We need a robot that cleans private pools: floor, walls and waterline. Our dealers sell our pumps and pool fittings, and their customers keep asking for one. It's a mid-priced product, so cost matters, but it has to last outdoors in sun and chlorinated water. Plan on 20,000 a year. We have our own lines and toolroom, so dedicated tooling is fine where the volume pays for it.

The pool to design for is 10 x 5 m and 2 m deep, done in two hours. It runs off our existing poolside supply: 24 V, 150 W, good for 6.25 A steadily and 15 A for 5 s, with the start/stop button on it. The supply stands halfway along a long side, 3.5 m back from the edge, and the robot has to reach every corner. Motors and electronics must be IP68 at 2 m. I want at least 12 m³/h through the filter, sand held back down to 0.15 mm, and room for 2.5 litres of dirt, or 1 kg wet.

One person lifts it out, so keep it under 6.5 kg dry, and it must fit our 420 x 420 x 220 mm storage box. People will yank it out full of water: the carrying handle must take 200 N, and the cable 150 N where it enters. The filter comes out from above with one hand; allow 30 N on its grip. While it runs, a child's finger (say 8 mm) mustn't reach whatever moves the water. Owners should be able to change worn rubber parts with a screwdriver at most.

## Design

**1. What the pool asks for**

The floor is 50 m² and the walls 60 m². A 226 mm brush at 0.22 m/s sweeps 0.226 × 0.22 × 7,200 s = 360 m² in two hours, three times the area, which leaves time for turns and overlap. From the supply to the far corner takes 3.5 + 7.1 + 2 = 12.6 m of cable, so I take 14 m of floating cable.

The hard case is the wall. The robot must press itself on, carry its weight in water and keep driving. Out of the water, the cases are 200 N on the handle, 150 N on the cable and 30 N on the filter's grip.

**2. Two tracks, so that one motor a side drives both ends**

At the foot of a wall the front contact must climb, so it has to be driven. Four separately driven wheels need two more gearmotors (2 × 387 g) and two more shaft seals. A toothed TPU track links the wheels instead, 259 mm apart, with a small roller lifting the upper run. The nose ends behind the tracks and the brush, so driven parts meet a wall first.

A tensioner would add a moving part in gritty water. The 827 mm loop is stretched on by 8 mm, to an estimated 27 N.

**3. Nearly weightless in the water**

Two foam floats fill the room high over the gearmotors. They should leave about 3 N of weight in the water and turn the robot upright; both need a tank test.

**4. The jet that holds it on the wall**

A propeller draws water through the floor inlet and filter and throws it out of the top, so one motor both cleans and presses the tracks down. Without slip it moves 2,940 mm² × 55 mm pitch × 46.7 rev/s = 7.5 L/s, or 27 m³/h. The brief needs 44% of that; I estimate 15 m³/h. Through about 1,900 mm² of open grille that is 2.2 m/s, and 4.2 kg/s × 2.2 m/s = 9 N. Holding 3 N then takes a friction coefficient of 0.33. With 1 kg of wet sand in the basket, about 5 N more, it would take 0.9, so the jet must grow before the robot can climb full.

The jet stands 188 mm behind the front axles, so the rear wheels take 188 / 259 = 73% of its push. That is the price of giving the front half to the filter.

The duct's intake is 18 mm high, so with the basket out a child's finger would reach the propeller. Two rings moulded into the duct leave slots of 5 mm there. They are about 2,250 mm² open, more than the outlet grille, but will cost some of the 15 m³/h and of the jet's push. The grille is held by a screw, as a child could undo a hand knob.

**5. One dry drum for three motors and the board**

Separate canisters would need cables and glands between them under water. One PBT-GF30 housing holds both gearmotors in opposed tubes, the pump motor hanging ahead of them and the board below. Only three shafts and one lead leave it.

- The lid's 3 mm O-ring is squeezed radially into 2.3 mm (23%), so the screws don't set the seal.
- The pump motor takes 24 V × 3.3 A = 79 W and gives 0.2 N m × 293 rad/s = 59 W. A brass carrier leads part of the other 20 W to the water. How hot the sealed drum gets in two hours is still to be worked out.

**6. The last reduction sits inside the wheel**

Each gearmotor gives 0.6 N m at 130 rpm. A 13-tooth pinion in a 40-tooth ring gear makes that 1.7 N m after losses at 42 rpm, or 1.7 / 0.0493 = 34 N of pull a side.

- Driving the wheel directly would put the full 4 N m peak through the 8 mm shaft. Its two flats, 5 mm across and 16 mm long, would then press on the POM coupling with 38 MPa. With the gear the shaft sees 1.3 N m and the flats 12.5 MPa.
- Peak tooth force is 4 N m / 40 mm = 100 N. On a 12 mm wide, module 2 pinion tooth that is about 16 MPa, against some 25 MPa that POM teeth bear in long running.
- The POM wheels turn on fixed HDPE bushes with a land inside the ring gear and one beyond it, so tooth force can't cock them.

**7. The brush borrows the right front wheel**

A motor of its own would add 387 g and a fourth shaft seal. A pinion in the right front ring gear turns the brush at 130 rpm, so its fins move at 0.56 m/s, 2.6 times the travel speed. The right motor pays for it: 0.3 N m at the brush costs 0.3 × 40/13 = 0.92 N m at the wheel, over half its rating. The gyroscope has to correct the drift.

**8. Dirt stays in when the pump stops**

Water enters a 140 × 28 mm throat 12 mm above the floor and lifts a rubber flap in the basket. The basket has 100 micron mesh on four sides. Its volume is 232 × 135 × 121 mm = 3.8 L, less about 0.8 L for the brush tunnel, inlet, corners and taper: 3 L. It sits on the throat without a gasket, so it lifts straight out. As its rim also rests on the top frame, tolerances can open a gap at the throat for sand. Hung by its handle, the robot drains through two flaps under the nose.

**9. Lifting and pulling**

- Two screws hold the handle to the top frame, 100 N each. Over about 5 mm of full thread, 100 / (π × 2.9 × 5) = 2.2 MPa.
- Ribs lead that load to two hull towers beside the handle.
- A plate over the cable's moulded collar takes the 150 N, so the plug carries none.

**10. Current**

At rated load the robot takes 3.3 + 2 × 0.7 = 4.7 A. The cable's 1.5 mm² cores then lose 1.5 V, so the motors run some 6% below the speeds above. Current limits hold it to 5.9 + 2 × 2 = 9.9 A. No cable crosses a moving joint; loops in the leads let the drum's lid be held above it while plugs go in.

**How it is made**

At 20,000 a year, moulds pay for nearly every plastic piece.

- Hull, frames, covers, handle: moulded ASA for sun and chlorine, 2.5 to 3 mm walls with draft. Slides form the side holes and the slots in the duct.
- Motor housing, lid, end caps: moulded PBT-GF30. The caps' bearing seats are bored afterwards.
- Wheels, rollers, pinions, couplings: moulded POM. Bushes: moulded HDPE.
- Basket: PP moulded over its mesh, with the grip welded on.
- Tracks: moulded TPU. Brush sleeve: moulded TPE, split so that it wraps on. Flaps: moulded EPDM.
- Brush core: sawn PVC tube. Seal carrier and nut: turned brass.
- Bought: motors, 688 and 608 bearings, lip seals, O-rings, gland, cable and stainless screws.

**Order of assembly**

1. Build the two drives and the pump with their bearings and seals.
2. Screw in the board, slide in the drives, plug in the motors and close the drum. Test it with air, then fit propeller and duct.
3. Pull the drain flaps into the hull and screw down the motor unit. Two sockets under its feet line the shafts up.
4. Fit couplings, brush and side frames, then bushes, pinions, wheels, rollers, tracks and side plates.
5. Build the top with handle, button and floats, pass the lead through and screw it on.
6. Add basket, lid, rear cover and outlet grille. Join the cable plug and clamp it.

For service, the side plates snap off to reach the tracks, and the brush sleeve unwraps with the brush in place.

**Check against the brief**

- Box 420 × 420 × 220 mm: met by the body, about 366 × 378 × 195 mm. With the cable left on, it has to bend to a radius of about 33 mm above its clamp, where such cable usually needs 56 mm: the cable must leave sideways, or its maker allow the tighter bend.
- Under 6.5 kg: met, 5.75 kg without the floating cable; the buyer has yet to say whether this limit and the box include it.
- Every corner: met, 12.6 m needed, 14 m fitted.
- Supply: met at rated load, 4.7 A. The peak of 9.9 A is above the steady 6.25 A, so the controller must stop all motors after 3 s above 6.25 A: not in the model yet.
- Two hours, walls and waterline: open until the jet holds a full basket, then to be tested with the duct's guard in place, as lost flow also weakens the jet. Sweep capacity is three times the area, but grip falls and weight rises as the robot leaves the water.
- 12 m³/h: to be tested with the guard on the duct's intake, estimate 15 without it and at the full 24 V; pressure losses have still to be summed.
- 0.15 mm sand: mesh met at 0.1 mm; the throat's seat needs a soft lip, which the model lacks, and a leak test.
- 2.5 L: met, about 3 L.
- Filter grip, 30 N: about 7 MPa in the bar, where PP yields near 30; welds, and opening and emptying with one hand, to be tested.
- Handle, 200 N: threads worked for an upward pull, 2.2 MPa against about 25 in ASA. Hung nose down, the pull crosses the screws: to be worked out, then tested.
- Cable, 150 N: to be tested. The clamp reaches about 31 MPa of ASA's 45 or so, the smallest margin here.
- IP68 at 2 m: to be tested.
- Child's finger: met. Slots are 5 mm, and 6 mm at the outlet's rim, against a finger of 8 mm. The lid opens by hand and has no switch, but with the basket out the guard in the duct still covers the propeller, and the grille comes off only with a screwdriver.
- Rubber parts with a screwdriver: to be tested on the stretched track.
- Life in sun and chlorine: to be tested, above all the bare brass and the POM, which chlorine attacks; gears and couplings may need another plastic.
- Mid-range cost: not costed; parts and moulds must be priced before release.

design.py (build123d, millimetres) builds the pieces and their assembly, and ends with product, the parts list, where each made piece names the folder of its shop programs. Its other words: bodies: what moves as one, the first standing still; joins: how the copies of a body hold; joints: a tree, each at 0 in the pose drawn; after: joints that move first; holds_by: the pair that keeps a setting, or hand, or load; stops: copies that meet at the end of a range; couples: gears, screws, belts and cables; rolls: how it runs on the floor; springs: their two ends; cables: drawn only; order: each copy with the way it comes from, and how far; show: about six seconds of the product at work; comes_out: pulls right out; along: threaded on before the wire is fixed; limbs: a latch, tab or flap that bends as part of its piece; yearly: how many are made in a year; spec: the ratings, loads, sizes and flows of such a product; drives: what moves each axis; tools: tool points with their payload. Part 1 of 3:

FILE: design.py
"""Corded, tracked pool cleaning robot. x runs across, y forward to the brush, z up from the pool floor."""

from functools import cache
from math import acos, asin, atan2, cos, degrees, hypot, pi, radians, sin, sqrt, tan

from build123d import *


SUB, CUT = Mode.SUBTRACT, Mode.INTERSECT
SIDES = (-1, 1)

# Mouldings and their screws
WALL, HULL_WALL = 2.5, 3
DRAFT, SHUT_OFF = 1, 4  # degrees: on a moulded wall, and where a mould's steel shuts on steel
BLEND = 1.2  # on the rims of the recesses and of the side plates
CORNER_R, HULL_CORNER_R, ROOT_R = 1.2, 1.5, 0.6  # inside corners: half the wall where walls meet, a quarter at the root of a rib
WELL_CORNER_R = 0.3  # round a screw's head
FINE_DRAFT = tan(radians(0.6))  # on teeth, seats and keyed bores
GAP, SNUG = 0.3, 0.1  # between mouldings; in a seam that must be tight, and a side in a plain bearing
BOSS_R, PILOT_R, CLEAR_R = 4, 1.55, 2.15  # for 3.9 mm thread-forming screws
SMALL_BOSS_R, SMALL_PILOT_R, SMALL_CLEAR_R = 3.1, 1.15, 1.6  # for 2.9 mm screws

# The top slopes forward; a level is a height above the sloping rim.
TILT, RIM_Z = 6.5, 137
SHELL_BOW, HULL_BOW = 400, 450
# level, half width, rear, front, rear corner, front corner, slope of the skin
# The nose ends behind the tracks and the brush, so that these meet a wall first and climb it
SHELL = [(0, 170.2, -182.2, 175.2, 31.2, 42.2, 46), (13, 158, -168, 167, 30, 45, 40), (25, 140, -149, 154, 24, 54, 28),
         (35, 121, -127, 132, 20, 60, 23), (43.8, 102, -103, 99, 19, 62, 16), (46.5, 86, -88, 77, 19, 59, 5)]
RIM, SEAM, ROOF = (0, 169, -181, 174, 30, 41), SHELL[2], SHELL[-1][0]
DECK = 22.8
LID_EDGE_Y, LID_KNEE_X, LID_SWEEP = -20, 111, 11

# Hull: half width, rear, front, rear corner, front corner
FLOOR_Z, BILGE_R = 25, 16
BILGE = (123, -162, 166, 42, 45)
CREASE = (-68, 125, -168, 166.8, 36, 43)  # level and plan of the fine knuckle that runs across the stern
FLARE = [(-40, 127, -170, 168.5, 32, 40), (-27, 128.5, -171.5, 169.5, 32, 40), (-18, 134, -173.5, 170.5, 32, 40),
         (-13, 145, -176, 171.5, 31, 41), (-9, 157, -178.5, 172.5, 30, 41), (-5.5, 168.5, -180.5, 173.5, 30, 41)]
LIP, LAP, LAP_T = -0.4, 2.2, 1.5  # the hull's lip, and the top frame's tongue inside it
TUNNEL_R, RAMP = 46, 20  # round the brush, and the slope of its roof toward the nose
INLET = (140, 52, 80)  # width, rear, front
INLET_Z, THROAT_Z, THROAT_LEAD = 12, 56, 1.5
DRAIN_X, DRAIN_Y, NOSE_DRAIN_X, NOSE_DRAIN_UP = 58, 40, 38, 5.5  # the flaps' plugs, in the floor and up the ramp
DRAIN_SLOT, DRAIN_PITCH, DRAIN_REACH, PLUG_PITCH, PLUG_HOLE_R = (11, 16), 16, 15, 26, 2
TOWER_AT, TOWER_R, TOWER_LEVEL, TOWER_DRAFT = (103, -131), 6.6, -14, 1.5  # the rear screws stand on towers, close to the handle
TOWERS, WALL_SCREWS = [(s * TOWER_AT[0], TOWER_AT[1]) for s in SIDES], [(s * 133, y) for s in SIDES for y in (-100, -10, 85)]
TOP_SCREWS = TOWERS + WALL_SCREWS
SIDE_SCREWS = [(-72, 46), (-62, 84), (67, 46), (61, 78)]  # y, z
SIDE_BOSS_X = 137

# Handle and its pocket
HANDLE_HALF, HANDLE_END_Y, HANDLE_WALL, HANDLE_WEB, WEB_HALF = 66.7, -143.7, 2.8, 3.2, 50
POCKET_HALF, POCKET_FRONT, POCKET_REAR, POCKET_Z, POCKET_R = 60, -105, -160, 118, 12
BEAD, BEAD_PROUD = 4.4, 1.5
HANDLE_NOTCHES, NOTCH_LEVEL = (-40, 0, 40), 16.4
HANDLE_SCREWS, HANDLE_BOSS = [(s * 58.5, -161) for s in SIDES], 4.2
POCKET_SCREWS, POCKET_EAR = [(s * 69, -124) for s in SIDES], -1.3

# Rear cover, cable and outlet
CABLE_AT, CABLE_D, RECESS_R = (-102, -96), 14, 20
ANCHOR_Z, COLLAR, CLAMP_T, CLAMP_PITCH, PLUG_R, PLUG_KEY = 173, 3, 3.3, 28, 8, (4, 9.6)
SOCKET_DROP, SOCKET_L, SOCKET_THREAD, LEAD_D, LEAD_BEND = 14, 24, 8, 6.4, 20  # the inner lead and its in-line socket
COVER_SCREWS = [(s * x, y) for s in SIDES for x, y in ((86, -38), (64, -80))]
COVER_BOSS = 34  # level
LOCK_AT, LOCK_SEAT_Z, LOCK_EAR = (46, -54), 186.6, 3.7
REST_X, REST_W, REST_SHORT = -42, 34, 0.6  # the outlet cover's second ear, which ends short of its seat to clear the gate's vestige
INSERT_R, INSERT_L = 2.5, 8  # brass insert for the M4 screw that locks the outlet cover

# Lid and latch
HINGE_Y, HINGE_Z, HINGE_PIN_R, LID_OPEN = -30, 181.7, 2.5, 118
TONGUE, BLADE_T, BLADE_END_Y = (50, 66), 2.6, 90
TAIL_L, STOP_AHEAD, STOP_BELOW = 16.2, 11, (9.8, 12.1)  # the lid's tails, and where they bear on the frame when it is open, from the hinge
VENT_R, LID_VENTS, DECK_VENTS = 1.25, [(x, -4) for x in (-80, 0, 80)], [(s * 80, -134) for s in SIDES]  # let the air out as it sinks
GRIP_W, GRIP_Y, GRIP_LEVEL = 44, 140, 38.5
BUTTON_W, BUTTON_H, BUTTON_Z, BUTTON_REAR, BUTTON_TRAVEL = 44, 12.6, 127.5, 140, 3.5
CATCH_X, CATCH_W, CATCH_Y, BARB, BARB_DROP = 9.5, 7, 145.5, 2.5, 2.6
RETAINER_SCREWS = [(s * 26.6, 147) for s in SIDES]
SPRING_Y, SPRING_FITTED, SPRING_FREE, SPRING_D, SPRING_WIRE = 135.3, 25, 33, 7, 0.7

# Running gear
AXLE_Z, REAR_Y, FRONT_Y = 53, -134, 125
ROLLER_AT, ROLLER_R = (-91, 108), 15.2
TRACK_X, TRACK_W, TRACK_R, BELT, RIB_H, RIBS = 143, 38, 47.3, 2.7, 3, 43
COG_H, WHEEL_COGS = 2.1, 32
PITCH_LINE = BELT / 2  # the middle of the belt, which keeps its length as it bends
# The track is drawn as moulded: smaller than the wheels, and short of each axle. Fitted, it is stretched by 8 mm or 1%, to about 27 N
WHEEL_R, TRACK_SHORT = TRACK_R + 0.6, 1.2
RIB_ANGLE = 6  # of the rib at the back of the rear wheel
WHEEL_X, WHEEL_W, WEB = 142.6, 32, (14.9, 17.1)
GUIDE = (14.5, 17.5)  # the wheels' guide ring, from their inner face
GUIDE_GAP = (WHEEL_X + GUIDE[0] - 0.4, WHEEL_X + GUIDE[1] + 0.4)  # between the track's two rows of teeth
MODULE, RING_TEETH, PINION_TEETH, BACKLASH = 2, 40, 13, 0.2
GEAR_OFFSET = MODULE * (RING_TEETH - PINION_TEETH) / 2
GEAR_RATIO = RING_TEETH / PINION_TEETH
DRIVE_ANGLE, BRUSH_ANGLE = 29, -29  # where the pinions lie in the ring gears
DRIVE_AT = (REAR_Y + GEAR_OFFSET * cos(radians(DRIVE_ANGLE)), AXLE_Z + GEAR_OFFSET * sin(radians(DRIVE_ANGLE)))
BRUSH_AT = (FRONT_Y + GEAR_OFFSET * cos(radians(BRUSH_ANGLE)), AXLE_Z + GEAR_OFFSET * sin(radians(BRUSH_ANGLE)))
AXLES = [(REAR_Y, AXLE_Z), (FRONT_Y, AXLE_Z), ROLLER_AT]
# A wheel runs on two lands of its bush, one inside the ring gear and one beyond it, so that the teeth can't cock it
POST_X, POST_R, NECK_R, INNER_LAND_R, BUSH_FLANGE = 140.4, 10, 7.4, 9.2, 2
STUB_X, STUB_END, STUB_R, STUB_FLAT, BUSH_R, END_PLAY = 155, 170.3, 5.4, 4.4, 8, 0.2
HUB_L = STUB_END - END_PLAY - WHEEL_X
JOURNAL_X, SEAT_X, JOURNAL_END, JOURNAL_R, SEAT_R, HEX_AF = 122, 139.2, 142.2, 8, 10, 13
JOURNAL_PLAY = 0.15  # between a journal and its bush, a side, as moulded; pressing the bush into its seat closes it
JOURNAL_START = JOURNAL_X - 2.5  # the coupling's journal begins ahead of its bush, so that the gate's vestige turns in the open
PINION_X, PINION_W, PINION_END = 142.6, 12, 156.8
NOSE_R, FRAME_X, FRAME_INNER = 44, 141.2, 122
NOSE_X, NOSE_LEAN = 120, 11
FENDER = [(-116, 124, 7), (-129, 110, -5)]
PEDESTALS, PEDESTAL_Z, PEDESTAL_X, HOOK_SPAN, DOWEL_R, DOWEL_L = (-34, 33), 60, 158, 30, 4.7, 5
PLATE_X, PLATE_EDGE, PLATE_WALL = 183, 176.6, 2.5

# Brush
BRUSH_R, BRUSH_L, FINS, FIN_SWEEP, FIN_T = 41.3, 226, 12, 25, 1.8
SLITS, SLIT_PITCH, SLIT_W, SLIT_R = 9, 26, 5, 29
BRUSH_VENTS, BRUSH_VENT_R = (-78, 0, 78), 1.5
SPLIT_ANGLE, SPLIT_W, PEGS, PEG_PITCH, PEG_SPAN = -15, 1.2, 5, 48, 9  # the sleeve's seam and the pegs along its edges
CORE_R, CORE_WALL, CORE_L, KEY_W, KEY_L = 22, 2, 228, 6, 8
END_WHEEL_R = 26  # the hard end wheels stay behind the tracks at a wall

# Motor unit, all
DRUM_Y, DRUM_R, DRUM_BORE, DRUM_Z, DRUM_TOP = -76, 64, 60, 29, 100.3
TUBE_R, TUBE_BORE, TUBE_X, CAP_EAR, SPIGOT = 21.6, 18.8, 88, 27.5, 5
FOOT_Z, FOOT_R, FOOT_ANGLES = 40, 73.5, (10, 170, 270)
COLUMN_R, COLUMN_Z, COLUMN_ANGLES = 70.5, 96, (45, 135, 225, 315)
MOTOR_LID_Z, LID_SPIGOT_R, LID_SPIGOT_L = 103, 59.6, 8
RING_BORE, RING_CORD, RING_SEAT_R, RING_SEAT_L = 118, 3, 61.9, 3.9  # the lid's O-ring is squeezed radially by 23%, whatever the screws do
PUMP_Y, TURRET_R, TURRET_Z, CARRIER_Z = -63, 32, 122, 118
GLAND_AT, GLAND_Z, GLAND_WASHER, GLAND_LIFT = (-46.5, -58), 108, 1.5, 1.2
SHAFT_R, SHAFT_FLAT = 4, 3
SHAFT_END, DRIVE_FLATS, DRIVE_FLATS_L = 119, 5, 16  # the gearmotor's shaft ends in two flats: 13 MPa in the coupling at peak torque
FLATS_WAIST = SHAFT_END - DRIVE_FLATS_L / 2
CAP_SEAT_R, CAP_SEAT_L = 7.98, 5  # bored for a 688 bearing
GEARMOTOR_R, GEARMOTOR_L, GEARMOTOR_PCD = 18, 76, 28
PUMP_R, PUMP_L, PUMP_PCD, PUMP_SHAFT_Z = 28, 66, 44, 154
CARRIER_FLANGE, CARRIER_NOSE, CARRIER_THREAD, CARRIER_PITCH, NUT_AF, NUT_H = (26.5, 4), 15, 30, 1.5, 46, 5
NUT_FACE, NUT_BEVEL = 50, 30
CARRIER_RELIEF = (2, 4.4, 13.9)  # the thread's relief: from, to, radius
# The pump's seal goes in last and from outside, where the water holds it on its shoulder; until then an anvil reaches the bearing's inner ring through the web
CARRIER_WEB_R, CARRIER_SEAL_Z = 7, 8
BEARING_SEAT = [(11.4, -4), (11, -3.6), (11, 6), (9.5, 6), (9.5, 6.6), (CARRIER_WEB_R, 6.6)]  # radius, height
SEAL_SEAT = [(8.5, CARRIER_NOSE), (8, CARRIER_NOSE - 0.8), (8, CARRIER_SEAL_Z), (CARRIER_WEB_R, CARRIER_SEAL_Z)]
PROP_Z, PROP_H, PROP_R, PROP_HUB, PROP_PITCH, BLADES = 137, 24, 31.5, 7.5, 55, 3
DUCT_R, DUCT_Z, DUCT_FOOT_R, DUCT_FOOT_Z, DUCT_ANGLES, DUCT_TOP = 33.2, 140, 42, 114, (90, 210, 330), 43.3
DUCT_SLOTS = ((100, 125), (127.5, 132.5), (135, DUCT_Z))  # heights of the intake's openings; the lowest ends 5 mm from the turret's edge
GRILLE = (39.9, 43.9)  # levels of the outlet cover's spigot and of its rim's underside
GRILLE_RINGS, GRILLE_PITCH = 4, 6.7  # slots of 5 mm keep a child's finger out
BOARD, BOARD_CORNER, BOARD_Z, BOARD_T, BOARD_HOLES = (88, 68), 6, 39.5, 1.6, (76, 56)
VH_PITCH, VH_HIGH = 3.96, 16.5  # JST VH header with its plug
SOCKETS = {"supply": (-37.5, 11), "left": (-37.5, -10), "pump": (37.5, 11), "right": (37.5, -10)}

# Filter basket and floats, all
BASKET = (118, -8, 131, 10, 50)  # half width, rear, front, rear corner, front corner, at the rim
BASKET_Z, BASKET_TOP, BASKET_WALL, BASKET_DRAFT, BASKET_RIM, SIDE_RIM = 32, 160, 2, 1.2, 4, 5  # the rim is wider at the sides
BAR_Y, BAR_W, BAR_DEPTH, BAR_TAB, BAR_PIN_X, BAR_PIN_R = 50, 18, 14, (122, 26), 119.5, 1.2  # the basket's handle; its tabs' reach and width
MESH_T, SIDE_MESH_Y = 0.5, 39
REAR_MESH, SIDE_MESH, FRONT_MESH = (208, 100, 92, 5, 2), (68, 100, 92, 2, 2), (128, 46, 115, 3, 1)  # width, height, middle z, columns, rows
CHIMNEY_Z = THROAT_Z + BASKET_WALL
THROAT_FIT, CHIMNEY_LEAD = HULL_WALL + 0.5, 2  # from the inlet to the chimney round it, and the bevel of its mouth
FLAP_T, FLAP_PLUG_Y, FLAP_PLUG_PITCH, FLAP_ROOT = 1.5, INLET[1] - 10.5, 55, 6
FLOAT_PLAN, FLOAT_Z, FLOAT_DRAFT, FLOAT_PLAY = (70.5, 159, -156, -17), 65, 1.2, 1  # inner, outer, rear, front
FLOAT_TOP = DECK - WALL - FLOAT_PLAY
FLOAT_PINS, FLOAT_PIN_R = [(124, -50), (124, -120)], 1.9


# ---------------------------------------------------------------- outlines and plain bodies

def polar(r, angle, x=0, y=0):
    return x + r * cos(radians(angle)), y + r * sin(radians(angle))


def height(y, level=0):
    return RIM_Z + level - y * tan(radians(TILT))


def sloping(z, tilt=TILT):
    return Plane((0, 0, z), x_dir=(1, 0, 0), z_dir=(0, sin(radians(tilt)), cos(radians(tilt))))


def above(level):
    return Solid.make_box(900, 900, 300).moved(sloping(RIM_Z + level).location * Pos(-450, -450, 0))


def block(x0, x1, y0, y1, z0, z1):
    return Solid.make_box(abs(x1 - x0), abs(y1 - y0), abs(z1 - z0), Plane((min(x0, x1), min(y0, y1), min(z0, z1))))


def rod(start, end, r, draft=0):
    """A round pin of radius r at its start, which narrows by the draft."""
    way = Vector(end) - Vector(start)
    plane = Plane(start, z_dir=way)
    if draft:
        return Solid.make_cone(r, r - way.length * tan(radians(draft)), way.length, plane)
    return Solid.make_cylinder(r, way.length, plane)


def boss(x, y, tip, root, r=BOSS_R):
    return rod((x, y, tip), (x, y, root), r, -0.6)


def pilot(mouth, end, r=PILOT_R):
    """A screw's cored hole, with its lead-in and draft."""
    way = Vector(end) - Vector(mouth)
    side = half_section((0, 0), (r + 0.4, 0), (r, 0.4), (r - way.length * tan(radians(0.8)), way.length), (0, way.length))
    return Solid.revolve(side, 360, Axis.Z).moved(Plane(mouth, z_dir=way).location)


def polygon(points, plane=Plane.XY):
    return Face(Wire.make_polygon([plane.from_local_coords(p) for p in points]))


def half_section(*points):
    return polygon(points, Plane.XZ)


def tangents(circles):
    """The outward normal of the straight that leaves each circle, going round anticlockwise."""
    return [degrees(atan2(b[1] - a[1], b[0] - a[0]) - acos((a[2] - b[2]) / hypot(b[0] - a[0], b[1] - a[1])))
            for a, b in zip(circles, circles[1:] + circles[:1])]


def wrap(circles, grow=0, plane=Plane.XY):
    """The outline of arcs and straights round circles (u, v, r); a negative radius is an inside corner."""
    normals, edges = tangents(circles), []
    spot = lambda c, angle: plane.from_local_coords(polar(c[2] + grow, angle, *c[:2]))
    for k, c in enumerate(circles):
        come, leave = normals[k - 1], normals[k]
        turn = (leave - come) % 360 - 360 * (c[2] < 0)
        edges.append(Edge.make_three_point_arc(spot(c, come), spot(c, come + turn / 2), spot(c, leave)))
        edges.append(Edge.make_line(spot(c, leave), spot(circles[(k + 1) % len(circles)], leave)))
    return Wire(edges)


def corners(u0, u1, v0, v1, r, far_r=None):
    f = far_r or r
    return [(u0 + r, v0 + r, r), (u1 - r, v0 + r, r), (u1 - f, v1 - f, f), (u0 + f, v1 - f, f)]


def tapered(circles, start, end, grow=0, draft=DRAFT, plane=Plane.XY):
    """A wrapped outline drawn from one height to another, narrowing by the draft."""
    less = abs(end - start) * tan(radians(draft))
    return Solid.make_loft([wrap(circles, grow, plane.offset(start)), wrap(circles, grow - less, plane.offset(end))], True)


def common_edges(part, *bodies):
    """The part's edges in which the bodies' surfaces meet."""
    skins = [body.shell() for body in bodies]
    return [edge for edge in part.edges() if all(skin.distance_to(edge @ t) < 0.02 for skin in skins for t in (0.1, 0.5, 0.9))]


def blend(builder, r):
    """Rounds the edges in which the last feature meets the rest of the piece."""
    fillet(builder.edges(Select.NEW), r)


def creases(body, angle):
    """The edges at which the body's faces turn by more than the angle."""
    normals = {}
    for face in body.faces():
        for edge in face.edges():
            normals.setdefault(edge, []).append(face.normal_at(edge @ 0.5))
    return [edge for edge, pair in normals.items() if pair[0].get_angle(pair[-1]) > angle]


def eased(body, r, end=-1, axis=Axis.Z):
    """The body with the rim of one end rounded: its last (-1) or first (0) along the axis."""
    return body.fillet(r, body.faces().sort_by(axis)[end].edges())


def gusset(back, front, foot, top, thick):
    """A rib on a wall at x = back that runs out toward its top."""
    low = [(back, -thick / 2), (front, -thick / 2), (front, thick / 2), (back, thick / 2)]
    half = thick / 2 - (top - foot) * FINE_DRAFT
    high = [(back, -half), (back + 1, -half), (back + 1, half), (back, half)]
    return Solid.make_loft([polygon(low, Plane.XY.offset(foot)).outer_wire(), polygon(high, Plane.XY.offset(top)).outer_wire()], True)


def d_section(r, flat, z=0):
    """A round with one flat, which faces +x."""
    half = sqrt(r * r - flat * flat)
    return Face(Wire([Edge.make_three_point_arc((flat, half, z), (-r, 0, z), (flat, -half, z)), Edge.make_line((flat, -half, z), (flat, half, z))]))


def two_flats(r, across_flats, start, end):
    """A round with two flats, which face +x and -x. It widens from start to end by its draft."""
    more = abs(end - start) * FINE_DRAFT
    sides = [(Face(Wire.make_circle(r + grow)) & Face.make_rect(across_flats + 2 * grow, 4 * r)).face().outer_wire().translate((0, 0, z)) for z, grow in ((start, 0), (end, more))]
    return Solid.make_loft(sides, True)


def hexagon(across_flats, z=0):
    return polygon([polar(across_flats / sqrt(3), 60 * k) for k in range(6)], Plane.XY.offset(z))


def d_prism(r, flat, start, end):
    less = abs(end - start) * FINE_DRAFT
    return Solid.make_loft([d_section(r, flat, start).outer_wire(), d_section(r - less, flat - less, end).outer_wire()], True)


def hex_prism(across_flats, start, end):
    less = 2 * abs(end - start) * FINE_DRAFT
    return Solid.make_loft([hexagon(across_flats, start).outer_wire(), hexagon(across_flats - less, end).outer_wire()], True)


def toothed(count, root, tip, flank, z):
    """A wheel's outline with a tooth on +x. flank: (radius, half angle) at the foot, the middle and the top of a tooth's side."""
    edges, step = [], 360 / count
    spot = lambda r, angle: Vector(*polar(r, angle), z)
    foot, top = flank[0][1], flank[-1][1]
    for a in (k * step for k in range(count)):
        for s in SIDES:
            side = [spot(r, a + s * half) for r, half in flank][::-s]
            run = [Edge.make_three_point_arc(*side) if len(side) == 3 else Edge.make_line(*side)]
            if flank[0][0] > root:
                run.insert(s > 0, Edge.make_line(*[spot(root, a + s * foot), spot(flank[0][0], a + s * foot)][::-s]))
            edges += run
            if s < 0:
                edges.append(Edge.make_three_point_arc(spot(tip, a - top), spot(tip, a), spot(tip, a + top)))
        edges.append(Edge.make_three_point_arc(spot(root, a + foot), spot(root, a + step / 2), spot(root, a + step - foot)))
    return Wire(edges)


def gear(teeth, root, tip, thicker, start, end):
    """Involute teeth of 20 degrees, which narrow from start to end by their draft."""
    pitch = MODULE * teeth / 2
    base = pitch * cos(radians(20))
    involute = lambda r: tan(acos(base / r)) - acos(base / r)
    outlines = []
    for z in (start, end):
        less = abs(z - start) * FINE_DRAFT
        low, high = max(base, root - less), tip - less
        half = lambda r: degrees((pi * MODULE / 2 + thicker - 2.2 * less) / (2 * pitch) + involute(pitch) - involute(r))
        outlines.append(toothed(teeth, root - less, high, [(r, half(r)) for r in (low, (low + high) / 2, high)], z))
    return Solid.make_loft(outlines, True)


# ---------------------------------------------------------------- the skin

def barrel(z, tilt, half, rear, front, rear_r, front_r, bow, grow=0):
    """A plan with straight sides, bowed ends and round corners, on a sloping plane."""
    plane, edges, ends = sloping(z, tilt), [], []
    half, bow = half + grow, bow + grow
    for way, y, r in ((-1, rear, rear_r + grow), (1, front, front_r + grow)):
        y = y / cos(radians(tilt)) + way * grow
        a = asin((half - r) / (bow - r))
        centre, mid = y - way * (bow - (bow - r) * cos(a)), (a + pi / 2) / 2
        right = [(half, centre), (half - r + r * sin(mid), centre + way * r * cos(mid)), (bow * sin(a), y - way * bow * (1 - cos(a)))]
        points = [(way * u, v) for u, v in right] + [(0, y)] + [(-way * u, v) for u, v in right[::-1]]
        ends.append([plane.from_local_coords(p) for p in points])
    for points, following in zip(ends, ends[::-1]):
        edges += [Edge.make_three_point_arc(*points[k:k + 3]) for k in (0, 2, 4)] + [Edge.make_line(points[-1], following[0])]
    return Wire(edges)


@cache
def shell(grow=0):
    """The body of the top: frame, covers and handle are cut from it."""
    return Solid.make_loft([barrel(RIM_Z + level + grow * cos(radians(slope)), TILT, *plan, SHELL_BOW, grow * sin(radians(slope)))
                            for level, *plan, slope in SHELL])


def upright(row, low, high, grow=0, draft=0):
    """The plan of one of the shell's rows, drawn straight up between two levels and widening by the draft."""
    return Solid.make_loft([barrel(RIM_Z + level, TILT, *row[1:6], SHELL_BOW, grow + (level - low) * tan(radians(draft))) for level in (low, high)], True)


@cache
def tub(grow=0):
    """The body of the hull: bilge, wall, flare and lip."""
    r = BILGE_R + grow
    bilge = [barrel(FLOOR_Z + BILGE_R - r * cos(radians(a)), 0, *BILGE, HULL_BOW, r * sin(radians(a)) - BILGE_R) for a in (0, 22, 44, 66, 87)]
    lift = (0, 0.3, 0.6, 0.75, 0.75, 0.75)
    bows = [HULL_BOW + (SHELL_BOW - HULL_BOW) * k / (len(FLARE) - 1) for k in range(len(FLARE))]
    flare = [barrel(RIM_Z + level - grow * up, TILT, *plan, bow, grow) for (level, *plan), up, bow in zip(FLARE, lift, bows)]
    lip = barrel(RIM_Z + LIP + (0.6 if grow else 0), TILT, *RIM[1:], SHELL_BOW, grow)
    crease = barrel(RIM_Z + CREASE[0], TILT, *CREASE[1:], HULL_BOW, grow)
    lofts = [Solid.make_loft(bilge), Solid.make_loft([bilge[-1], crease, flare[0]], True), Solid.make_loft(flare), Solid.make_loft([flare[-1], lip], True)]
    sides = [face for body in lofts for face in body.faces() if len(face.edges()) == 4]
    return Solid(Shell([Face(bilge[0]), *sides, Face(lip)])).fix()


def tunnel(grow=0):
    """The hollow in which the brush turns."""
    y, z = BRUSH_AT
    ahead = polar(140, RAMP, *polar(TUNNEL_R - 20, 90 + RAMP, y, z))
    return tapered([(y, z, TUNNEL_R), (y - TUNNEL_R + 18, -30, 20), (280, -30, 20), (*ahead, 20)], -200, 200, grow, 0, Plane.YZ)


def drain_seats():
    """Where the drain flaps lie: two under the floor, and two under the nose, which is lowest when the robot hangs by its handle. The slots lie toward -y."""
    nose = polar(NOSE_DRAIN_UP, RAMP, *polar(TUNNEL_R, 90 + RAMP, *BRUSH_AT))
    return [*(Plane((s * DRAIN_X, DRAIN_Y, FLOOR_Z)) for s in SIDES),
            *(Plane((s * NOSE_DRAIN_X, *nose), x_dir=(-1, 0, 0), z_dir=(0, *polar(1, 90 + RAMP))) for s in SIDES)]


def hull_side(y, z):
    low = FLOOR_Z + BILGE_R
    return BILGE[0] + (FLARE[0][1] - BILGE[0]) * (z - low) / (height(y, FLARE[0][0]) - low)


def trough(grow, y0=-200, y1=-140):
    """The pocket's U, drawn along y."""
    x, z = POCKET_HALF - POCKET_R, POCKET_Z + POCKET_R
    lean = 100 * tan(radians(DRAFT))
    return tapered([(-x, z, POCKET_R), (x, z, POCKET_R), (x + lean, z + 100, POCKET_R), (-x - lean, z + 100, POCKET_R)], -y0, -y1, grow, 0, Plane.XZ)


def hand_hole(grow=0):
    """The opening ahead of the handle, which widens upward."""
    plan = (POCKET_HALF + 0.6, POCKET_REAR, POCKET_FRONT, 11, 11, SHELL_BOW)
    return Solid.make_loft([barrel(z, 0, *plan, grow + (z - 160) * tan(radians(DRAFT))) for z in (140, 210)], True)


def handle_seat(grow=0):
    return tapered(corners(-HANDLE_HALF, HANDLE_HALF, -220, HANDLE_END_Y, 1), 145, 200, grow, -DRAFT)


def handle_plan(corner, grow):
    return tapered(corners(-HANDLE_HALF, HANDLE_HALF, -220, HANDLE_END_Y, corner), 145, 200, grow, 0.7)


def lid_zone(grow=0):
    """The plan that the lid takes; the rest of the roof is the rear cover."""
    r = 20
    knee, tip = (LID_KNEE_X, LID_EDGE_Y - r, -r), (160, LID_EDGE_Y - LID_SWEEP, 2)
    return tapered([(-tip[0], *tip[1:]), (-knee[0], *knee[1:]), knee, tip, (160, 200, 2), (-160, 200, 2)], 120, 200, grow, 0)


def roof():
    """Lid and rear cover as one skin."""
    return (shell() - shell(-WALL)) & upright(SEAM, DECK, 60, -GAP)


def inlet(grow=0):
    return corners(-INLET[0] / 2 - grow, INLET[0] / 2 + grow, INLET[1] - grow, INLET[2] + grow, 4 + grow)


def basket_plan():
    half, rear, front, rear_r, front_r = BASKET
    return corners(-half, half, rear, front, rear_r, front_r)


def rim_plan():
    half, rear, front, rear_r, front_r = BASKET
    return corners(-half - SIDE_RIM, half + SIDE_RIM, rear, front, rear_r, front_r + SIDE_RIM)


def bevelled(circles, start, end, grow, wider):
    """A wrapped outline that widens from one height to the other."""
    return Solid.make_loft([wrap(circles, grow, Plane.XY.offset(start)), wrap(circles, grow + wider, Plane.XY.offset(end))], True)


FEET = [polar(FOOT_R, a, 0, DRUM_Y) for a in FOOT_ANGLES]
COLUMNS = [polar(COLUMN_R, a, 0, DRUM_Y) for a in COLUMN_ANGLES]
DUCT_LEGS = [Plane((0, PUMP_Y, 0), x_dir=(*polar(1, a), 0)) for a in DUCT_ANGLES]
DUCT_FEET = [polar(DUCT_FOOT_R, a, 0, PUMP_Y) for a in DUCT_ANGLES]
BOARD_SCREWS = [(i * BOARD_HOLES[0] / 2, j * BOARD_HOLES[1] / 2) for i in SIDES for j in SIDES]
CLAMP_SCREWS = [(CABLE_AT[0] + s * CLAMP_PITCH / 2, CABLE_AT[1]) for s in SIDES]
BUTTON_TOP, BUTTON_BOTTOM = BUTTON_Z + BUTTON_H / 2, BUTTON_Z - BUTTON_H / 2
KNUCKLE_R = (height(HINGE_Y, ROOF) - HINGE_Z) * cos(radians(TILT))
CATCH_ROOT_Z = height(BASKET[2] + BASKET_RIM, DECK + BASKET_WALL)  # just under the lid's rib, so that the slide for the barbs passes it
BLADES_X, BLADE_JOINT_Y = (TONGUE[0] + BLADE_T / 2, sum(TONGUE) / 2, TONGUE[1] - BLADE_T / 2), BASKET[1] - 0.8
SOCKET_Z = ANCHOR_Z - SOCKET_DROP
CLAMP_BOSS_Z = ANCHOR_Z - 4.5


# ---------------------------------------------------------------- hull and top

def tower(x, y, grow=0):
    return rod((x, y, height(y, TOWER_LEVEL) + grow), (x, y, FLOOR_Z - 1), TOWER_R + grow, -TOWER_DRAFT)


def handle_rib(side, half):
    """The plan of the rib that carries the handle's load from the curb to a tower's screw."""
    return [(side * (HANDLE_HALF + 1), HANDLE_END_Y - 2, half), (side * (TOWER_AT[0] - 4.8), TOWER_AT[1] - 2, half)]


def make_hull():
    with BuildPart() as hull:
        add(tub())
        add([rod((s * SIDE_BOSS_X, y, z), (s * 115, y, z), BOSS_R, -0.6) for s in SIDES for y, z in SIDE_SCREWS])
        blend(hull, ROOT_R)
        add(tunnel(), mode=SUB)
        room = tub(-HULL_WALL) - tunnel(HULL_WALL)
        add(room.fillet(HULL_CORNER_R, new_edges(tub(-HULL_WALL), tunnel(HULL_WALL), combined=room)), mode=SUB)
        add(trough(BEAD + SNUG), mode=SUB)
        # inlet throat, bevelled to lead the basket on; its top is the seat that shuts the way round the filter
        throat = tapered(inlet(HULL_WALL), FLOOR_Z + 1, THROAT_Z, 0, 0.6)
        add(throat.chamfer(THROAT_LEAD, None, throat.faces().sort_by(Axis.Z)[-1].edges()))
        blend(hull, HULL_CORNER_R)
        add(tapered(inlet(HULL_WALL), FLOOR_Z + 1, INLET_Z, 0, 0.6))
        blend(hull, HULL_CORNER_R)
        add(tapered(inlet(), THROAT_Z, INLET_Z, -0.3, -0.6), mode=SUB)
        # drain slots and the holes for the flaps' plugs
        for plane in drain_seats():
            with BuildSketch(Plane(plane.from_local_coords((0, -DRAIN_REACH, HULL_WALL / 2)))):
                with GridLocations(DRAIN_PITCH, 0, 4, 1):
                    RectangleRounded(DRAIN_SLOT[0], DRAIN_SLOT[1] * plane.z_dir.Z, 2)
            with BuildSketch(Plane(plane.from_local_coords((0, 0, HULL_WALL / 2)))):
                with GridLocations(PLUG_PITCH, 0, 3, 1):
                    Circle(PLUG_HOLE_R)
            extrude(amount=2 * HULL_WALL, both=True, mode=SUB)
        # bosses for the motor unit and the top frame
        add([boss(x, y, FOOT_Z, FLOOR_Z + 1.5) for x, y in FEET])
        blend(hull, ROOT_R)
        add([boss(x, y, height(y, LIP - 1), height(y, -36)) & tub(-WALL / 2) for x, y in WALL_SCREWS])
        blend(hull, ROOT_R)
        for x, y in TOWERS:
            add(tower(x, y) & tub(-WALL / 2))
            add(boss(x, y, height(y, LIP - 1), height(y, TOWER_LEVEL) - 1))
            blend(hull, CORNER_R)
            add(eased(tower(x, y, -WALL), CORNER_R), mode=SUB)
        add([pilot((x, y, FOOT_Z), (x, y, FLOOR_Z + HULL_WALL)) for x, y in FEET], mode=SUB)
        add([pilot((x, y, height(y, LIP - 1)), (x, y, height(y, -15))) for x, y in TOP_SCREWS], mode=SUB)
        add([pilot((s * SIDE_BOSS_X, y, z), (s * (hull_side(y, z) - 0.8), y, z)) for s in SIDES for y, z in SIDE_SCREWS], mode=SUB)
        add([rod((s * 110, *DRIVE_AT), (s * 135, *DRIVE_AT), SEAT_R) for s in SIDES], mode=SUB)
    return hull.part


def button_plan():
    x = (BUTTON_W - BUTTON_H) / 2
    return [(-x, BUTTON_Z, BUTTON_H / 2), (x, BUTTON_Z, BUTTON_H / 2)]


def button_hole():
    return tapered(button_plan(), -157, -242, -0.05, -0.6, Plane.XZ)


def button_windows():
    return [block(s * CATCH_X - 4, s * CATCH_X + 4, CATCH_Y - GAP, CATCH_Y + 10, BUTTON_Z + 2, 170) for s in SIDES]


def plug_body(grow=0):
    """What lies under the collar of the cable's plug, with the key that keeps it from turning."""
    width, reach = PLUG_KEY
    return rod((0, 0, 0), (0, 0, -SOCKET_DROP), PLUG_R + grow) + block(-width / 2 - grow, width / 2 + grow, 0, reach + grow, -4, 0)


def make_top_frame():
    under = DECK - WALL
    with BuildPart() as frame:
        add(shell() & upright(RIM, -1, 60))
        add(upright(SEAM, DECK, 60, 0.25, 3), mode=SUB)
        add(shell(-WALL) - above(under), mode=SUB)
        # a shoulder that lands on the hull's lip, and a tongue inside the lip that locates the frame and closes the seam
        lap = (upright(RIM, LIP, 8, -1.2) & (shell(-WALL / 2) + upright(RIM, -1, 0.5, -1.1))) + upright(RIM, LIP - LAP, LIP, -HULL_WALL - 2 * GAP, 7.7)
        add(lap - upright(RIM, -3, 9, -HULL_WALL - GAP - LAP_T, -DRAFT) - trough(BEAD + GAP))
        # curb round the hand hole, and the bridge that carries the handle
        inside = shell(-WALL / 2) & above(0)
        add(((hand_hole(WALL - 0.2) + handle_seat(WALL - 0.2)) - above(under + 1)) & inside)
        fillet([e for e in frame.edges(Select.NEW) if abs(e.center().Z - height(e.center().Y, under)) < 0.01], CORNER_R)
        add(handle_seat() - upright(RIM, -5, WALL, -6.2), mode=SUB)
        add(hand_hole(), mode=SUB)
        for x, y in HANDLE_SCREWS:
            z = height(y, HANDLE_BOSS)
            add(boss(x, y, z, z - 3, 4.4))
            add([boss(x, y, z - 1.8, z - 6, 3), rod((x, y, z), (x, y, z - 2), SMALL_CLEAR_R)], mode=SUB)
        # openings for the basket, the duct and the lid's catches
        add(tapered(basket_plan(), 130, 175, 0.5, -DRAFT), mode=SUB)
        add(rod((0, PUMP_Y, 150), (0, PUMP_Y, 180), DUCT_R + 2.1), mode=SUB)
        for x in (-CATCH_X, CATCH_X):  # curbs on which the shut lid closes the catches' holes
            add(tapered(corners(x - 6, x + 6, CATCH_Y - BARB - 2.5, 153, 2), 135, 155, 0.2) & above(under + 1) & shell(-WALL - SNUG))
        add([tapered(corners(s * CATCH_X - 4.2, s * CATCH_X + 4.2, CATCH_Y - BARB - 0.7, 152.6, 1), 135, 155, -0.05, -0.6) for s in SIDES], mode=SUB)
        # screw wells, and the ribs from the handle's seat to the rear ones
        wells = [(x, y, height(y, LIP - 1)) for x, y in TOP_SCREWS]
        add([rod((x, y, z), (x, y, z + 30), 6.2, -DRAFT) - above(under + 1) for x, y, z in wells])
        blend(frame, CORNER_R)
        add([(tapered(handle_rib(s, 0.8), 150, 180, 0, -0.6) & inside) - above(under + 1) for s in SIDES])
        for x, y, z in wells:
            add([eased(rod((x, y, z + WALL), (x, y, z + 30), 4.1, -DRAFT), WELL_CORNER_R, 0), rod((x, y, z), (x, y, z + WALL), CLEAR_R)], mode=SUB)
        # bosses above the deck for the rear cover
        add([boss(x, y, height(y, COVER_BOSS), height(y, under + 1)) for x, y in COVER_SCREWS])
        blend(frame, ROOT_R)
        add([pilot((x, y, height(y, COVER_BOSS)), (x, y, height(y, under + 1.8))) for x, y in COVER_SCREWS], mode=SUB)
        # saddles for the lid's pins, with the stop for its tails between them
        stop, top = HINGE_Y + STOP_AHEAD, HINGE_Z + 1.8
        saddle = [(stop + 3.7, 150), (stop + 3.4, HINGE_Z - STOP_BELOW[0]), (HINGE_Y + 5, top), (HINGE_Y - 8, top), (HINGE_Y - 18, HINGE_Z - 6), (HINGE_Y - 42, HINGE_Z - 11), (HINGE_Y - 43, 150)]
        for s in SIDES:
            x0, x1 = sorted(s * x for x in (TONGUE[0] - 2.1, TONGUE[1] + 2.1))
            side = Solid.extrude(polygon(saddle, Plane.YZ.offset(x0 - 5)), (x1 - x0 + 10, 0, 0)) & above(under + 1)
            add([side & tapered(corners(x - 1.5, x + 1.5, -90, 0, 1), top, 150, 0, -0.6) for x in (x0, x1)])
            blend(frame, ROOT_R)
            add(tapered(corners(x0 - 0.8, x1 + 0.8, stop, stop + 3.3, 0.5), HINGE_Z - STOP_BELOW[0], 150, 0, -0.6) & above(under + 1))
            add(tapered([(HINGE_Y, HINGE_Z, HINGE_PIN_R + 0.15), (HINGE_Y, HINGE_Z + 5, HINGE_PIN_R + 0.4)], x0 - 3, x1 + 3, 0, 0, Plane.YZ), mode=SUB)
        add([rod((x, y, height(y, under - 1)), (x, y, height(y, DECK + 1)), VENT_R) for x, y in DECK_VENTS], mode=SUB)
        # pad that anchors the cable, with bosses for the clamp and a keyed hole that the lead's socket passes
        add(boss(*CABLE_AT, ANCHOR_Z, 160, RECESS_R - 2) & above(under + 1))
        add(boss(*CABLE_AT, ANCHOR_Z - WALL, 160, RECESS_R - 4.3), mode=SUB)
        add([boss(x, y, tip, ANCHOR_Z - 1, SMALL_BOSS_R) for x, y in CLAMP_SCREWS for tip in (ANCHOR_Z + COLLAR, CLAMP_BOSS_Z)])
        add([pilot((x, y, ANCHOR_Z + COLLAR), (x, y, CLAMP_BOSS_Z), SMALL_PILOT_R) for x, y in CLAMP_SCREWS], mode=SUB)
        add(plug_body(0.2).moved(Pos(*CABLE_AT, ANCHOR_Z)), mode=SUB)
        # bosses under the deck for the pocket and the button's retainer, and pins for the floats
        for x, y, z in [(x, y, height(y, POCKET_EAR)) for x, y in POCKET_SCREWS] + [(x, y, BUTTON_BOTTOM - 0.2) for x, y in RETAINER_SCREWS]:
            add(boss(x, y, z, z + 30) - above(under + 1))
            blend(frame, ROOT_R)
            add(pilot((x, y, z), (x, y, height(y, under))), mode=SUB)
        add([boss(s * x, y, height(y, 4), height(y, under + 1), FLOAT_PIN_R) for s in SIDES for x, y in FLOAT_PINS])
        # the button's hole and the rib that holds the button down
        add(button_hole(), mode=SUB)
        add(tapered(corners(-0.9, 0.9, 137, 155, 0.5), BUTTON_TOP + 0.2, 145, 0, -0.6) - above(under + 1))
    return frame.part


def make_handle():
    with BuildPart() as handle:
        add(shell() & upright(RIM, -1, 60))
        add(handle_plan(1, -0.1), mode=CUT)
        add(hand_hole(), mode=SUB)
        fillet(common_edges(handle, hand_hole(), shell()), BLEND)
        web = hand_hole(HANDLE_WEB) & tapered(corners(-WEB_HALF, WEB_HALF, -220, HANDLE_END_Y, 1), 145, 200, 0, -DRAFT)  # thicker between the screws
        add((shell(-HANDLE_WALL) & handle_plan(4, -1.6)) - hand_hole(2.1) - web, mode=SUB)
        fillet(max(common_edges(handle, web, shell(-HANDLE_WALL)), key=lambda edge: edge.length), CORNER_R)
        # the inner walls stand on the frame's bridge
        add(upright(RIM, -5, WALL, -5.9), mode=SUB)
        for x, y in HANDLE_SCREWS:
            z = height(y, HANDLE_BOSS)
            add(rod((x, y, z), (x, y, z + 25), SMALL_BOSS_R, -DRAFT) & shell(-1.1))
            add(pilot((x, y, z), (x, y, z + 8.2), SMALL_PILOT_R), mode=SUB)
        # drain notches in the top edge
        for x in HANDLE_NOTCHES:
            y = POCKET_REAR + x * x / (2 * SHELL_BOW)
            add(block(x - 2, x + 2, y - 1.3, y + 2, 0, 200) & above(NOTCH_LEVEL), mode=SUB)
    return handle.part


def pocket_room(grow=0):
    body = tapered(corners(-POCKET_HALF, POCKET_HALF, -230, POCKET_FRONT, POCKET_R + 2), POCKET_Z - grow, 175, grow - 0.2, -DRAFT)
    return body.fillet(POCKET_R + grow, body.faces().sort_by(Axis.Z)[0].edges())


def pocket_ear(x, y):
    return [(x, y, 5), (x * 0.8, y, 7)]


def bead_face():
    """All that lies ahead of the bead's face, which follows the stern and leans out to meet the rim."""
    return tub(BEAD_PROUD) & upright(RIM, -50, 5, -50 * tan(radians(SHUT_OFF)), SHUT_OFF)


def make_handle_pocket():
    with BuildPart() as pocket:
        add(pocket_room(WALL))
        add(trough(BEAD) & tapered(corners(-100, 100, -220, -161, 2), 175, 100))
        add(bead_face(), mode=CUT)
        add(above(0), mode=SUB)
        for x, y in POCKET_SCREWS:
            add(tapered(pocket_ear(x, y), height(y, POCKET_EAR), height(y, POCKET_EAR) - WALL))
            add(rod((x, y, 140), (x, y, 160), CLEAR_R), mode=SUB)
        add(pocket_room(), mode=SUB)
    return pocket.part


def notch_y():
    """The back of the rear cover's hinge notches, which the open lid just clears."""
    lean, slope = radians(LID_OPEN - TILT), tan(radians(TILT))
    return HINGE_Y - 0.8 - (KNUCKLE_R - (height(HINGE_Y, ROOF) - HINGE_Z) * cos(lean)) / (sin(lean) + slope * cos(lean))


def lock_ear():
    return [(*LOCK_AT, 8), (LOCK_AT[0] - 20, LOCK_AT[1] - 4, 9)]


def rest_ear(grow, level, short=0):
    """The ear opposite the lock, on which the outlet cover rests, from a level up."""
    plan = corners(REST_X + short, -20, PUMP_Y - REST_W / 2, PUMP_Y + REST_W / 2, 4)
    return tapered(plan, 180, 200, grow, -DRAFT) & above(level)


def make_rear_cover():
    inside = shell(-WALL / 2) & upright(SEAM, DECK, 60, -GAP - 0.4)
    with BuildPart() as cover:
        add(roof())
        add(lid_zone(0.4), mode=SUB)
        add(hand_hole(2.2) & inside)
        blend(cover, CORNER_R)
        add(rod((*CABLE_AT, 160), (*CABLE_AT, 200), RECESS_R + 1.6, -DRAFT) & inside)
        blend(cover, CORNER_R)
        add(hand_hole(), mode=SUB)
        add(handle_seat(), mode=SUB)
        recess = rod((*CABLE_AT, 160), (*CABLE_AT, 200), RECESS_R - 0.4, -DRAFT)
        add(recess, mode=SUB)
        fillet(common_edges(cover, hand_hole(), shell()) + common_edges(cover, recess, shell()), BLEND)
        # seats for the outlet cover's ears, the boss for its lock's insert, and the outlet
        add(rest_ear(2.3, GRILLE[1] - WALL) & inside)
        add(rest_ear(GAP, GRILLE[1]), mode=SUB)
        add(tapered(lock_ear(), LOCK_SEAT_Z - WALL, 195, 2.3, -DRAFT) & inside)
        add(boss(*LOCK_AT, LOCK_SEAT_Z - INSERT_L - 1, LOCK_SEAT_Z - 1, 2 * INSERT_R))
        blend(cover, ROOT_R)
        add(tapered(lock_ear(), LOCK_SEAT_Z, 195, GAP, -DRAFT), mode=SUB)
        add(rod((*LOCK_AT, 160), (*LOCK_AT, 195), INSERT_R), mode=SUB)
        add(rod((0, PUMP_Y, 170), (0, PUMP_Y, 200), DUCT_R + 2.4, -DRAFT), mode=SUB)
        # screw wells and hinge notches
        wells = [(x, y, height(y, COVER_BOSS)) for x, y in COVER_SCREWS]
        add([rod((x, y, z), (x, y, z + 20), 6, -DRAFT) & inside for x, y, z in wells])
        blend(cover, CORNER_R)
        for x, y, z in wells:
            add([eased(rod((x, y, z + WALL), (x, y, z + 20), 4, -DRAFT), WELL_CORNER_R, 0), rod((x, y, z), (x, y, z + WALL), CLEAR_R)], mode=SUB)
        add([block(s * (TONGUE[0] - 0.4), s * (TONGUE[1] + 0.4), notch_y(), 0, 170, 200) for s in SIDES], mode=SUB)
    return cover.part


def shut(ahead, below):
    """y and z, with the lid shut, of the point that lies so far ahead of and below the hinge when it is open."""
    return polar(below, -90 - LID_OPEN, *polar(ahead, -LID_OPEN, HINGE_Y, HINGE_Z))


def blade_side(x):
    """The side view of a rib under the lid that runs back past the hinge, where its tail meets the stop."""
    side = [(HINGE_Y, HINGE_Z + KNUCKLE_R - 1), (HINGE_Y - 3.2, HINGE_Z + 2), (HINGE_Y - TAIL_L, HINGE_Z), shut(STOP_AHEAD, STOP_BELOW[1]), shut(STOP_AHEAD, STOP_BELOW[0] - 0.2),
            (HINGE_Y + STOP_AHEAD + 4, HINGE_Z - STOP_BELOW[0] + 0.5), (BLADE_END_Y, height(BLADE_END_Y, 38.5)), (BLADE_END_Y + 3, HINGE_Z + KNUCKLE_R)]
    return Solid.extrude(polygon(side, Plane.YZ.offset(x - 3)), (6, 0, 0)) & shell(-WALL / 2)


def front_blade(x):
    """Its length ahead of the rib that closes on the basket."""
    return blade_side(x) & tapered(corners(x - BLADE_T / 2, x + BLADE_T / 2, BLADE_JOINT_Y, BLADE_END_Y + 10, 0.5), HINGE_Z + 5, 150, 5 * FINE_DRAFT, 0.6)


def rear_blade(x):
    """Its length behind that rib."""
    half = BLADE_T / 2
    thin = half - 30 * FINE_DRAFT
    end = [(x - half, 200), (x - half, HINGE_Z), (x - thin, HINGE_Z - 30), (x + thin, HINGE_Z - 30), (x + half, HINGE_Z), (x + half, 200)]
    return blade_side(x) & Solid.extrude(polygon(end, Plane.XZ.offset(-BLADE_JOINT_Y)), (0, -100, 0))

def make_lid():
    with BuildPart() as lid:
        add(roof())
        add(lid_zone(-0.4), mode=CUT)
        # rib that closes on the basket's rim
        rib = tapered(rim_plan(), 140, 190, 1.4, -0.6) - tapered(rim_plan(), 140, 190, 0.2, 0.6)
        add(rib & above(DECK + BASKET_WALL) & shell(-WALL / 2))
        blend(lid, ROOT_R)
        add([front_blade(s * x) for s in SIDES for x in BLADES_X])
        blend(lid, ROOT_R)
        # hinge tongues, each with a tail, three blades and two pins
        reach = LID_EDGE_Y + 4
        for s in SIDES:
            x0, x1 = sorted((s * TONGUE[0], s * TONGUE[1]))
            side = [(HINGE_Y, HINGE_Z, KNUCKLE_R), (reach, height(reach, ROOF) - 2 / cos(radians(TILT)), 2)]
            hollow = [(HINGE_Y, HINGE_Z, KNUCKLE_R - WALL), (reach + 5, height(reach + 5, ROOF) - (WALL + 2) / cos(radians(TILT)), 2)]
            add(tapered(side, x0, x1, 0, 0, Plane.YZ) - tapered(hollow, x0, x1, 0, 0, Plane.YZ) - block(x0, x1, -60, 0, 160, HINGE_Z))
            tail = [(HINGE_Y - 3, HINGE_Z), (HINGE_Y - 3, HINGE_Z + 3.2), (HINGE_Y - TAIL_L + 0.9, HINGE_Z + 2), (HINGE_Y - TAIL_L, HINGE_Z)]
            add(Solid.extrude(polygon(tail, Plane.YZ.offset(x0)), (x1 - x0, 0, 0)))
            add([rear_blade(s * x) for x in BLADES_X])
            add([rod((x - way, HINGE_Y, HINGE_Z), (x + 3.8 * way, HINGE_Y, HINGE_Z), HINGE_PIN_R) for x, way in ((x0, -1), (x1, 1))])
        add([rod((x, y, height(y, ROOF - WALL - 0.5)), (x, y, 200), VENT_R) for x, y in LID_VENTS], mode=SUB)
        # finger grip and catches
        grip = corners(-GRIP_W / 2, GRIP_W / 2, GRIP_Y - 1.3, GRIP_Y + 1.3, 1.1)
        add(tapered(grip, height(GRIP_Y, SEAM[0]), height(GRIP_Y, GRIP_LEVEL)) - shell(-WALL / 2))
        z = BUTTON_TOP - BARB_DROP
        catch = [(CATCH_Y, z), (CATCH_Y - BARB, z), (CATCH_Y - BARB, z - 0.8), (CATCH_Y + 0.5, z - 6), (CATCH_Y + 2.2, z - 6),
                 (CATCH_Y + 2.5, height(CATCH_Y, 27.3)), (CATCH_Y - BARB - 0.2, height(CATCH_Y, 29)), (CATCH_Y - BARB - 0.1, CATCH_ROOT_Z), (CATCH_Y - 0.2, CATCH_ROOT_Z)]
        for x in (-CATCH_X, CATCH_X):
            sides = tapered(corners(x - CATCH_W / 2, x + CATCH_W / 2, CATCH_Y - 10, CATCH_Y + 10, 1), 152, 122, 0.2, 0.7)
            add(Solid.extrude(polygon(catch, Plane.YZ.offset(x - CATCH_W)), (2 * CATCH_W, 0, 0)) & sides)
            rib = polygon([(CATCH_Y + 1.5, z - 3), (CATCH_Y + 2.2, z - 3), (CATCH_Y + 5.8, 149), (CATCH_Y + 1.5, 149)], Plane.YZ.offset(x - 2))
            add(Solid.extrude(rib, (4, 0, 0)) & tapered(corners(x - 1.2, x + 1.2, CATCH_Y - 10, CATCH_Y + 10, 0.6), 152, 122, 0, 0.7) & shell(-WALL / 2))
    return lid.part


def make_button():
    """Pushed back, its top wall slides off the lid's barbs."""
    seat = SPRING_Y + SPRING_FITTED
    with BuildPart() as button:
        body = tapered(button_plan(), -BUTTON_REAR, -195, 0, 0.55, Plane.XZ)
        add(body - (block(-30, 30, seat, 200, 100, 150) - shell(1.2)))
        stop = RETAINER_SCREWS[0][1] - BOSS_R - 0.1
        add([block(s * 20.5, s * 28, BUTTON_REAR, stop, BUTTON_Z - 2, BUTTON_Z + 2) for s in SIDES])
        room = tapered(button_plan(), -BUTTON_REAR, -195, -2, 0.55, Plane.XZ) & shell(-0.8)
        rib = tapered(corners(-0.8, 0.8, BUTTON_Z - 9, BUTTON_Z + 9, 0.3), -seat, -195, 0, -0.55, Plane.XZ)
        finger = tapered(corners(-0.7, 0.7, BUTTON_Z - 2.5, BUTTON_Z + 2.5, 0.3), -seat - 0.5, 8 - seat, 0, 0.55, Plane.XZ)
        room = room.fillet(CORNER_R, room.faces().sort_by(Axis.Y)[-1].edges())
        add(room - rib - finger, mode=SUB)
        add(button_windows(), mode=SUB)
    return button.part


def make_button_retainer():
    top, wall_y = BUTTON_BOTTOM - 0.2, BUTTON_REAR - BUTTON_TRAVEL
    with BuildPart() as retainer:
        add(tapered(corners(-32, 32, wall_y - 3.4, 160, 2, 6), top - WALL, top, 0, 0))
        add(tapered(corners(-20, 20, wall_y - 3.2, wall_y, 0.6), top, BUTTON_TOP, 0, 0.55))
        add(tapered([(0, BUTTON_Z, SPRING_D / 2 + 0.2), (0, 140, SPRING_D / 2 + 0.6)], -SPRING_Y, -wall_y - 1, 0, 0, Plane.XZ), mode=SUB)
        with Locations([(x, y, top) for x, y in RETAINER_SCREWS]):
            Hole(CLEAR_R)
    return retainer.part


def make_button_spring():
    with BuildPart() as spring:
        r = SPRING_D / 2
        revolve(half_section((r - SPRING_WIRE, 0), (r, 0), (r, SPRING_FITTED), (r - SPRING_WIRE, SPRING_FITTED)), Axis.Z)
    return spring.part


def make_outlet_cover():
    top, bottom, centre = ROOF - 0.4, GRILLE[0], (0, PUMP_Y)
    with BuildPart() as cover:
        add(rod((*centre, 170), (*centre, 200), DUCT_R + 2.1) & above(GRILLE[1]))
        add(rod((*centre, 195), (*centre, 170), DUCT_R - 0.8, DRAFT) & above(bottom))
        blend(cover, ROOT_R)
        add(rod((*centre, 195), (*centre, 170), DUCT_R - 3.1, -DRAFT), mode=SUB)
        rings = [(k + 0.5) * GRILLE_PITCH for k in range(GRILLE_RINGS)]
        bars = [rod((*centre, 195), (*centre, 170), r + 1, DRAFT) - rod((*centre, 195), (*centre, 170), r - 1, -DRAFT) for r in rings]
        bars += [tapered([(*polar(rings[0] + 0.5, a, *centre), 0.95), (*polar(DUCT_R - 2, a, *centre), 0.95)], 195, 170, 0, 0.6) for a in range(0, 360, 60)]
        bars += [tapered([(*polar(rings[2] + 0.4, a, *centre), 0.9), (*polar(DUCT_R - 2, a, *centre), 0.9)], 195, 170, 0, 0.6) for a in range(30, 360, 60)]
        add([bar & above(bottom) for bar in bars])
        add([ear - rod((*centre, 170), (*centre, 200), DUCT_R + 2.05) for ear in (tapered(lock_ear(), LOCK_SEAT_Z, 195, 0, -DRAFT), rest_ear(0, GRILLE[1], REST_SHORT))])
        add(above(top), mode=SUB)
        fillet([e for e in creases(cover.part, 45) if abs((e % 0.5).Z) > 0.9 and hypot(e.center().X, e.center().Y - PUMP_Y) < DUCT_R - 2], 0.5)
        add(boss(*LOCK_AT, LOCK_SEAT_Z + LOCK_EAR, LOCK_SEAT_Z + 1, 6))
        add(rod((*LOCK_AT, 170), (*LOCK_AT, 195), 2.25), mode=SUB)
    return cover.part


def make_cable_clamp():
    with BuildPart() as clamp:
        with BuildSketch():
            Circle(RECESS_R - 1.5)
            with Locations((0, RECESS_R / 2)):
                SlotCenterToCenter(RECESS_R, CABLE_D + 0.4, 90, mode=SUB)
            with GridLocations(CLAMP_PITCH, 0, 2, 1):
                Circle(SMALL_CLEAR_R, mode=SUB)
        extrude(amount=CLAMP_T, taper=DRAFT)
    return clamp.part


def float_block():
    return tapered(corners(*FLOAT_PLAN, 12), 210, FLOAT_Z, 0, FLOAT_DRAFT)


def float_relief():
    """Room for the gearmotor's tube and cap."""
    return tapered(corners(0, 200, -200, DRIVE_AT[0] + CAP_EAR + 7, 1), DRIVE_AT[1] + TUBE_R + 3, FLOAT_Z, 0, -FLOAT_DRAFT)


def float_hollows():
    """Room for the lead with its socket and for the pocket's ear, a slot for the handle's rib, and holes for the tower, a screw well and the pins."""
    x, y = -CABLE_AT[0], CABLE_AT[1]
    ear = [(POCKET_SCREWS[1][0] - 3, POCKET_SCREWS[1][1], 11), (60, y, 10)]
    return [tapered([(x, y, PLUG_R + 3), (50, y, PLUG_R + 3)], SOCKET_Z - SOCKET_L - LEAD_BEND - 10, 210, 0, -SHUT_OFF),
            tapered(ear, SOCKET_Z - 18, 210, 0, -SHUT_OFF), tapered(handle_rib(1, 2), height(TOWER_AT[1], -2), 210, 0, -SHUT_OFF),
            rod((*TOWER_AT, DRIVE_AT[1] + TUBE_R), (*TOWER_AT, 210), TOWER_R + 2.2, -FLOAT_DRAFT), rod((*WALL_SCREWS[3], 110), (*WALL_SCREWS[3], 210), 6.4, -FLOAT_DRAFT),
            *(rod((u, v, height(v, 2)), (u, v, 210), FLOAT_PIN_R - 0.3, -0.6) for u, v in FLOAT_PINS)]


def make_right_float():
    """Fills the room over a gearmotor. With both floats the robot weighs about 3 N under water, and rights itself."""
    with BuildPart() as body:
        add((float_block() & tub(-HULL_WALL - FLOAT_PLAY)) - above(-1))
        add(float_block() & shell(-WALL - FLOAT_PLAY) & above(-1))
        add(upright(RIM, -100, FLOAT_TOP, -HULL_WALL - GAP - LAP_T - FLOAT_PLAY), mode=CUT)
        add(float_hollows(), mode=SUB)
        add(float_relief(), mode=SUB)
    return body.part


def make_left_float():
    return mirrored(make_right_float())


# ---------------------------------------------------------------- filter

def basket_body(grow=0):
    body = tapered(basket_plan(), BASKET_TOP + 10, BASKET_Z - grow, grow + 10 * tan(radians(BASKET_DRAFT)), BASKET_DRAFT)
    return body.fillet(6 + grow, body.faces().sort_by(Axis.Z)[0].edges()) - tunnel(HULL_WALL + 2 - grow)


def chimney(grow=0):
    half = INLET[0] / 2 + THROAT_FIT + grow
    return corners(-half, half, FLAP_PLUG_Y - 4 - grow, INLET[2] + THROAT_FIT + grow, 3 + grow, 4 + THROAT_FIT + grow)


def mesh_planes():
    """The basket's inner faces at the middle of the rear, left, right and front mesh; z points outward."""
    half, rear, front = BASKET[:3]
    inset = lambda mesh: (BASKET_TOP - mesh[2]) * tan(radians(BASKET_DRAFT)) + BASKET_WALL
    c, s = cos(radians(BASKET_DRAFT)), sin(radians(BASKET_DRAFT))
    return [Plane((0, rear + inset(REAR_MESH), REAR_MESH[2]), x_dir=(1, 0, 0), z_dir=(0, -c, -s)),
            *(Plane((side * (half - inset(SIDE_MESH)), SIDE_MESH_Y, SIDE_MESH[2]), x_dir=(0, side, 0), z_dir=(side * c, 0, -s)) for side in SIDES),
            Plane((0, front - inset(FRONT_MESH), FRONT_MESH[2]), x_dir=(-1, 0, 0), z_dir=(0, c, -s))]


MESHES = (REAR_MESH, SIDE_MESH, SIDE_MESH, FRONT_MESH)


def make_mesh(width, high):
    with BuildPart() as mesh:  # woven polyester of 100 micron, drawn as a plain sheet
        with BuildSketch():
            RectangleRounded(width, high, 3)
        extrude(amount=MESH_T)
    return mesh.part


def make_rear_mesh():
    return make_mesh(*REAR_MESH[:2])
